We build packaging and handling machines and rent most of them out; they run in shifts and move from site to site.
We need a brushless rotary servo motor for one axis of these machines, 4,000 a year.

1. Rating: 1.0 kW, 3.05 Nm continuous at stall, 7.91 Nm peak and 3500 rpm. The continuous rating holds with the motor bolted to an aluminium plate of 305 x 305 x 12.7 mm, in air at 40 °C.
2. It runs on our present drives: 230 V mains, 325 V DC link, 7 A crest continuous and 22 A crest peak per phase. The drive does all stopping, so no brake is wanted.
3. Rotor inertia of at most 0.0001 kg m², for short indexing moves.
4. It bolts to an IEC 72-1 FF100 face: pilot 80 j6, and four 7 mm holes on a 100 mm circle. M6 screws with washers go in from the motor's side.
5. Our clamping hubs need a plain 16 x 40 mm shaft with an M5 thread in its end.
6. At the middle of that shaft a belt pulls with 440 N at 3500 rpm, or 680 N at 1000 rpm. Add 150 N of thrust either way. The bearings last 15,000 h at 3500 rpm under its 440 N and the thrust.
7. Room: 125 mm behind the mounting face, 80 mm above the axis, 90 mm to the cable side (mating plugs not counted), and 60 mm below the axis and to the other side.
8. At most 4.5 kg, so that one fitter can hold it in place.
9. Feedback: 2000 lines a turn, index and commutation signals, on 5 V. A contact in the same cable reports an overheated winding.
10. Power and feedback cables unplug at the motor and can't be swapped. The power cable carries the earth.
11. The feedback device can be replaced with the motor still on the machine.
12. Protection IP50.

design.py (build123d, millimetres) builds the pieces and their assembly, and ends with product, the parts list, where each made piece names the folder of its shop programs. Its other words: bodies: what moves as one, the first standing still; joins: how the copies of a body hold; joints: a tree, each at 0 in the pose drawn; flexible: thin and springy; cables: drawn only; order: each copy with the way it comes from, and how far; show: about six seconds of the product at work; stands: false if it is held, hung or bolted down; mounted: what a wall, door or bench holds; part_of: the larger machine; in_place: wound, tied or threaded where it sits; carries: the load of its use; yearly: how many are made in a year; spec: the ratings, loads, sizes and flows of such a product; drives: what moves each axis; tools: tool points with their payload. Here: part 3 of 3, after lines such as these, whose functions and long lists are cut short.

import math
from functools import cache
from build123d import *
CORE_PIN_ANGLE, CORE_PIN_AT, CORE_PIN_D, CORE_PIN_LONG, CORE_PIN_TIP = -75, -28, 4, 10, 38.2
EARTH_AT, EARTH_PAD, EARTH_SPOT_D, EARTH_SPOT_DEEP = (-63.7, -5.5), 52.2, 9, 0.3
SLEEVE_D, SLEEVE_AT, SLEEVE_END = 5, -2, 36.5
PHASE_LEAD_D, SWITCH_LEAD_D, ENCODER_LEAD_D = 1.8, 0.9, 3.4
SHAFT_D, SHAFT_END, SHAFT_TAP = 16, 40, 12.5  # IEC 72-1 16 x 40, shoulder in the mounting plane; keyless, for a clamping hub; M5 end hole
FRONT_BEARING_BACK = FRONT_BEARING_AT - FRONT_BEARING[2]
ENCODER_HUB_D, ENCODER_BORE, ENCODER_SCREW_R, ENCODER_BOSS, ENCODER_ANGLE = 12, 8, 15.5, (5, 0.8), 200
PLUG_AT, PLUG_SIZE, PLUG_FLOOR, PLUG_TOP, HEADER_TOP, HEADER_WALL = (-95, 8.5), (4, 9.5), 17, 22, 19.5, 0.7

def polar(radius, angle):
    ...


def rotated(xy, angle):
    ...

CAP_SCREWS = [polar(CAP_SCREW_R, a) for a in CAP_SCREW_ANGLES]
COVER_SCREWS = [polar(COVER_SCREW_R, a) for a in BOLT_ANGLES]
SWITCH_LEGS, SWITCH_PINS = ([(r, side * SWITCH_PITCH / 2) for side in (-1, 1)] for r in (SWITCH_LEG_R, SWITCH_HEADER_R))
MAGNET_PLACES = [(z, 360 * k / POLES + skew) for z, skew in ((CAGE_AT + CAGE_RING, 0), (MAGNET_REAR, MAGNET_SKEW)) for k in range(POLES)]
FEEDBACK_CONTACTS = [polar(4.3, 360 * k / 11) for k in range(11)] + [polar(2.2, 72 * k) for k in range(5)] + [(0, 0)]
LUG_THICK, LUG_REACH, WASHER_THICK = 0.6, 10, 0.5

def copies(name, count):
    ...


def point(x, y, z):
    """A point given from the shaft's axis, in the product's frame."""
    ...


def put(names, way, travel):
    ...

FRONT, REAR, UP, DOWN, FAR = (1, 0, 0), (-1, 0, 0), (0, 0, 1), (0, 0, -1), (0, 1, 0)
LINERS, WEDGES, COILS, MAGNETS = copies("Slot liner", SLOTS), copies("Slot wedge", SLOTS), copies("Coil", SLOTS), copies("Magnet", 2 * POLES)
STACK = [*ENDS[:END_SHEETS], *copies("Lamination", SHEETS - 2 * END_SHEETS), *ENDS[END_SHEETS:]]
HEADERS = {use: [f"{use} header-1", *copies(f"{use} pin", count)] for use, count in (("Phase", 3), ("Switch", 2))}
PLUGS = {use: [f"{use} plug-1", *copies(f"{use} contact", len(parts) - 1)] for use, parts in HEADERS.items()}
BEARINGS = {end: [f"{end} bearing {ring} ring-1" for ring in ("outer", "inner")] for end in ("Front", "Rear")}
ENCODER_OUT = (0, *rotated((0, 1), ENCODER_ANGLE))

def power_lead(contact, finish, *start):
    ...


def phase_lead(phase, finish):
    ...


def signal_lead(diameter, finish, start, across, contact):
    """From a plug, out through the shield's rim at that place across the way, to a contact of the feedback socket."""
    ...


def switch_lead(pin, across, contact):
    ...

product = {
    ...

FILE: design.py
    # The earth screw goes in dry, locked by its two washers. The others take thread-locking compound, which is listed as no join
    "joins": [
        *[[a, b, "glue"] for a, b in zip(STACK, STACK[1:])],
        *[[sheet, "Housing-1", "press"] for sheet in STACK],  # the heated housing is shrunk on
        ["Core pin-1", "Housing-1", "press"],
        *[[c, f"End insulator-{k}", "tie"] for c in COILS for k in (1, 2)],  # wound round them
        *[[c, "Winding board-1", "solder"] for c in (*COILS, "Thermal switch-1", *HEADERS["Phase"][1:], *HEADERS["Switch"][1:])],
        *[[c, "Potting-1", "glue"] for c in ("Housing-1", *COILS)],
        ["Rotor core-1", "Shaft-1", "press"],
        *[[m, other, "glue"] for m in (*MAGNETS, "Magnet cage-1") for other in ("Rotor core-1", "Rotor band-1")],
        *[[rings[1], "Shaft-1", "press"] for rings in BEARINGS.values()],
        ["Shaft circlip-1", "Shaft-1", "snap"],  # set with pliers
        ["Flange key pin-1", "Flange-1", "press"],
        ["Shield dowel-1", "Housing-1", "press"],
        # The three plugs have friction latches, and are pulled by hand
        *[[PLUGS[use][0], HEADERS[use][0], "press"] for use in PLUGS],
        ["Encoder plug-1", "Encoder body-1", "press"],
        ["Lid gasket-1", "Red end-1", "glue"],
        *[[sign, "Housing-1", "glue"] for sign in copies("Warning sign", 2)],
        ["Rear disc-1", "Rear cap-1", "press"],
    ],
    "joints": [{"name": "shaft", "type": "hinge", "on": "stator", "moves": "rotor", "at": point(FRONT_BEARING_BACK, 0, 0), "axis": list(FRONT)}],
    # With the magnets at 100 C: 0.52 Nm/A, so 3.2 Nm at 6.1 A crest, and 8.5 Nm at 19 A; 250 V crest between lines at full speed and rated load
    # Rated on an aluminium plate of 305 x 305 x 12.7 in air at 40 C: 115 W of loss (90 in the copper) bring the housing to 95 C and the winding to 118 C.
    # With less cooling the switch opens at 140 C, with the housing under 120 C, which encoder, seals and plugs bear.
    "drives": [{"joint": "shaft", "by": ["Coil-1", "Magnet-1"], "rated": 3.05, "peak": 7.91, "speed": 3500 * 6, "brake": False}],
    "tools": [{"on": "Shaft-1", "at": point(SHAFT_END / 2, 0, 0), "payload_kg": 45}],  # a belt's pull of 440 N at full speed
    "carries": [{"on": ["Shaft-1"], "newtons": 680}],  # the same at 1000 rpm
    # Both rails come from the separate servo drive, which has the fuses and stops the motor; there is no brake and no fan.
    # Power: three phases from a 325 V link, 6.1 A crest continuous, 19 A peak. Power socket - 0.75 mm2 leads U, V, W - phase plug - header - winding board - coils.
    # Earth: power socket - green-yellow lead - lug - toothed washer - bare seat in the box - bare joint faces - housing, flange, shield, cap and pod.
    # Feedback: 5 V, 150 mA. Feedback socket 1-6, 9, 10, 15-17 - 11-core lead - plug - encoder. Contacts 13, 14 - two blue leads - plug - header - thermal switch.
    # Each socket is crimped to its leads and plugs on the bench. The phase leads' 30 mm of slack, which lies in the box, is left out
    "cables": [
        phase_lead("U", "brown plastic"),
        phase_lead("V", "black plastic"),
        phase_lead("W", "grey plastic"),
        power_lead("PE", "#9ac02a plastic", ((EARTH_AT[0] - LUG_REACH, EARTH_AT[1], EARTH_PAD + WASHER_THICK + 1.6), REAR)),
        signal_lead(ENCODER_LEAD_D, "grey rubber", [((PLUG_AT[0], *rotated((PLUG_AT[1], PLUG_TOP), ENCODER_ANGLE)), ENCODER_OUT),
                                                    ((PLUG_AT[0], 10, -30), FAR), ((PLUG_AT[0] + 2, 25, -14), (0.2, 0.1, 1))], SLEEVE_AT, (0, 0)),
        *[switch_lead(*lead) for lead in zip(SWITCH_PINS, (2.8, 4.2), (FEEDBACK_CONTACTS[10], FEEDBACK_CONTACTS[0]))],
    ],
    "order": [
        put("Housing-1", UP, 10),
        put("Core pin-1", (0, *polar(1, CORE_PIN_ANGLE)), 12),
        {"group": "wound core", "steps": [
            *[put(sheet, FRONT, 5) for sheet in STACK],
            put("End insulator-1", FRONT, 10),
            put("End insulator-2", REAR, 10),
            put(LINERS, FRONT, 62),
            {"put": COILS, "in_place": "wound"},
            put(WEDGES, FRONT, 62),
            {"group": "board", "steps": [put("Winding board-1", UP, 10), put("Thermal switch-1", FRONT, 10), *[put(parts, REAR, 10) for parts in HEADERS.values()]]},
            put("@board", REAR, 12),
        ]},
        put("@wound core", FRONT, 90),
        {"put": ["Potting-1"], "in_place": "poured"},
        put("Shield dowel-1", REAR, 10),
        # The magnets are bonded unmagnetised, with the shaft standing on its output end; the rotor is magnetised once its band has cured
        {"group": "rotor", "steps": [
            put("Shaft-1", UP, 10),
            put("Rotor core-1", REAR, 80),
            put("Magnet cage-1", REAR, 80),
            *[put(magnet, (0, *polar(1, angle)), 8) for magnet, (_, angle) in zip(MAGNETS, MAGNET_PLACES)],
            {"put": ["Rotor band-1"], "in_place": "wound"},
            {"group": "front end", "steps": [
                put("Flange-1", UP, 10),
                put("Flange key pin-1", REAR, 10),
                put(BEARINGS["Front"], FRONT, 20),
                put("Front O-ring-1", REAR, 10),
            ]},
            put("@front end", FRONT, 60),
            put("Shaft circlip-1", FRONT, 45),
            put("Bearing cover-1", FRONT, 45),
            put(copies("Cover screw", len(COVER_SCREWS)), FRONT, 15),
            put(BEARINGS["Rear"], REAR, 25),
        ]},
        put("@rotor", FRONT, 100),
        {"group": "rear end", "steps": [
            put("Rear shield-1", UP, 10),
            put("Rear O-ring-1", FRONT, 12),
            put("Rear O-ring-2", REAR, 10),
            put("Wave spring-1", FRONT, 15),
        ]},
        put("@rear end", REAR, 30),
        put(copies("Tie bolt", 4), REAR, 95),
        {"group": "encoder", "steps": [
            put(["Encoder body-1", "Encoder hub-1"], UP, 10),
            put("Tether-1", FRONT, 5),
            put(copies("Encoder screw", 2), FRONT, 8),
        ]},
        put("@encoder", REAR, 15),
        put("Hub screw-1", REAR, 20),
        put(copies("Tether screw", 2), REAR, 20),
        # The pod comes wired: its two plugs and the encoder lead's sleeve pass into the shield's rim, and the plugs are pushed home from the open rear
        {"group": "pod", "steps": [put("Socket pod-1", UP, 10), put("Feedback socket-1", FAR, 15), put(copies("Socket screw", 8)[4:], FAR, 20)]},
        put("Lead sleeve-1", FAR, 20),
        put("Pod gasket-1", FAR, 10),
        put("@pod", FAR, 15),
        put(copies("Pod screw", 2), FAR, 30),
        {"put": ["Encoder plug-1"], "path": [[4 * v for v in ENCODER_OUT], [-20, 0, 0]]},
        put(PLUGS["Switch"], REAR, 20),
        # So does the box: its plug goes straight down through the shield, and the box follows it
        {"group": "box", "steps": [
            put("Terminal box-1", UP, 10),
            put("Power socket-1", FAR, 15),
            put(copies("Socket screw", 4), FAR, 20),
            put("Toothed washer-1", UP, 20),
            {"put": ["Earth lug-1"], "path": [[0, 0, 1], [-14, 0, 0], [0, 0, -14]]},
            put("Spring washer-1", UP, 20),
            put("Earth screw-1", UP, 25),
        ]},
        put("Box gasket-1", UP, 10),
        put(PLUGS["Phase"], UP, 25),
        put("@box", UP, 10),
        put("Stud washer-1", UP, 25),
        put(["Lug screw-1", "Box screw-1", "Top stud-1"], UP, 32),
        {"group": "lid", "steps": [put("Red end-1", UP, 10), put("Lid gasket-1", DOWN, 15)]},
        put("@lid", UP, 15),
        put(copies("Red end screw", 2), FRONT, 10),
        {"group": "cap", "steps": [put("Rear cap-1", UP, 10), put(["Rear disc-1", "Rear pin-1"], REAR, 10)]},
        put("@cap", REAR, 15),
        put(copies("Cap screw", len(CAP_SCREWS)), REAR, 18),
        put("Warning sign-1", FAR, 10),
        put("Warning sign-2", (0, -1, 0), 10),
    ],
    "show": [*[{"move": {"shaft": angle}, "seconds": 0.7} for angle in (90, 180, 270)], {"move": {"shaft": -180}, "seconds": 1.4},
             {"move": {"shaft": 1080}, "seconds": 2.5, "steady": True}],
    "stands": False,
    "mounted": ["Flange-1"],
    "part_of": "machine axis",
    "spec": {
        "grams": 3700,
        "volts": 230,
        "watts": 1000,
        "ip": 50,
        "mates": [["Flange-1", "PCD 100"], ["Shaft-1", "M5"]],
        "loads": [{"on": "Shaft-1", "newtons": 680, "way": [0, 0, -1], "at": point(SHAFT_END / 2, 0, 0)}, {"joint": "shaft", "newton_metres": 7.91}],
    },
}
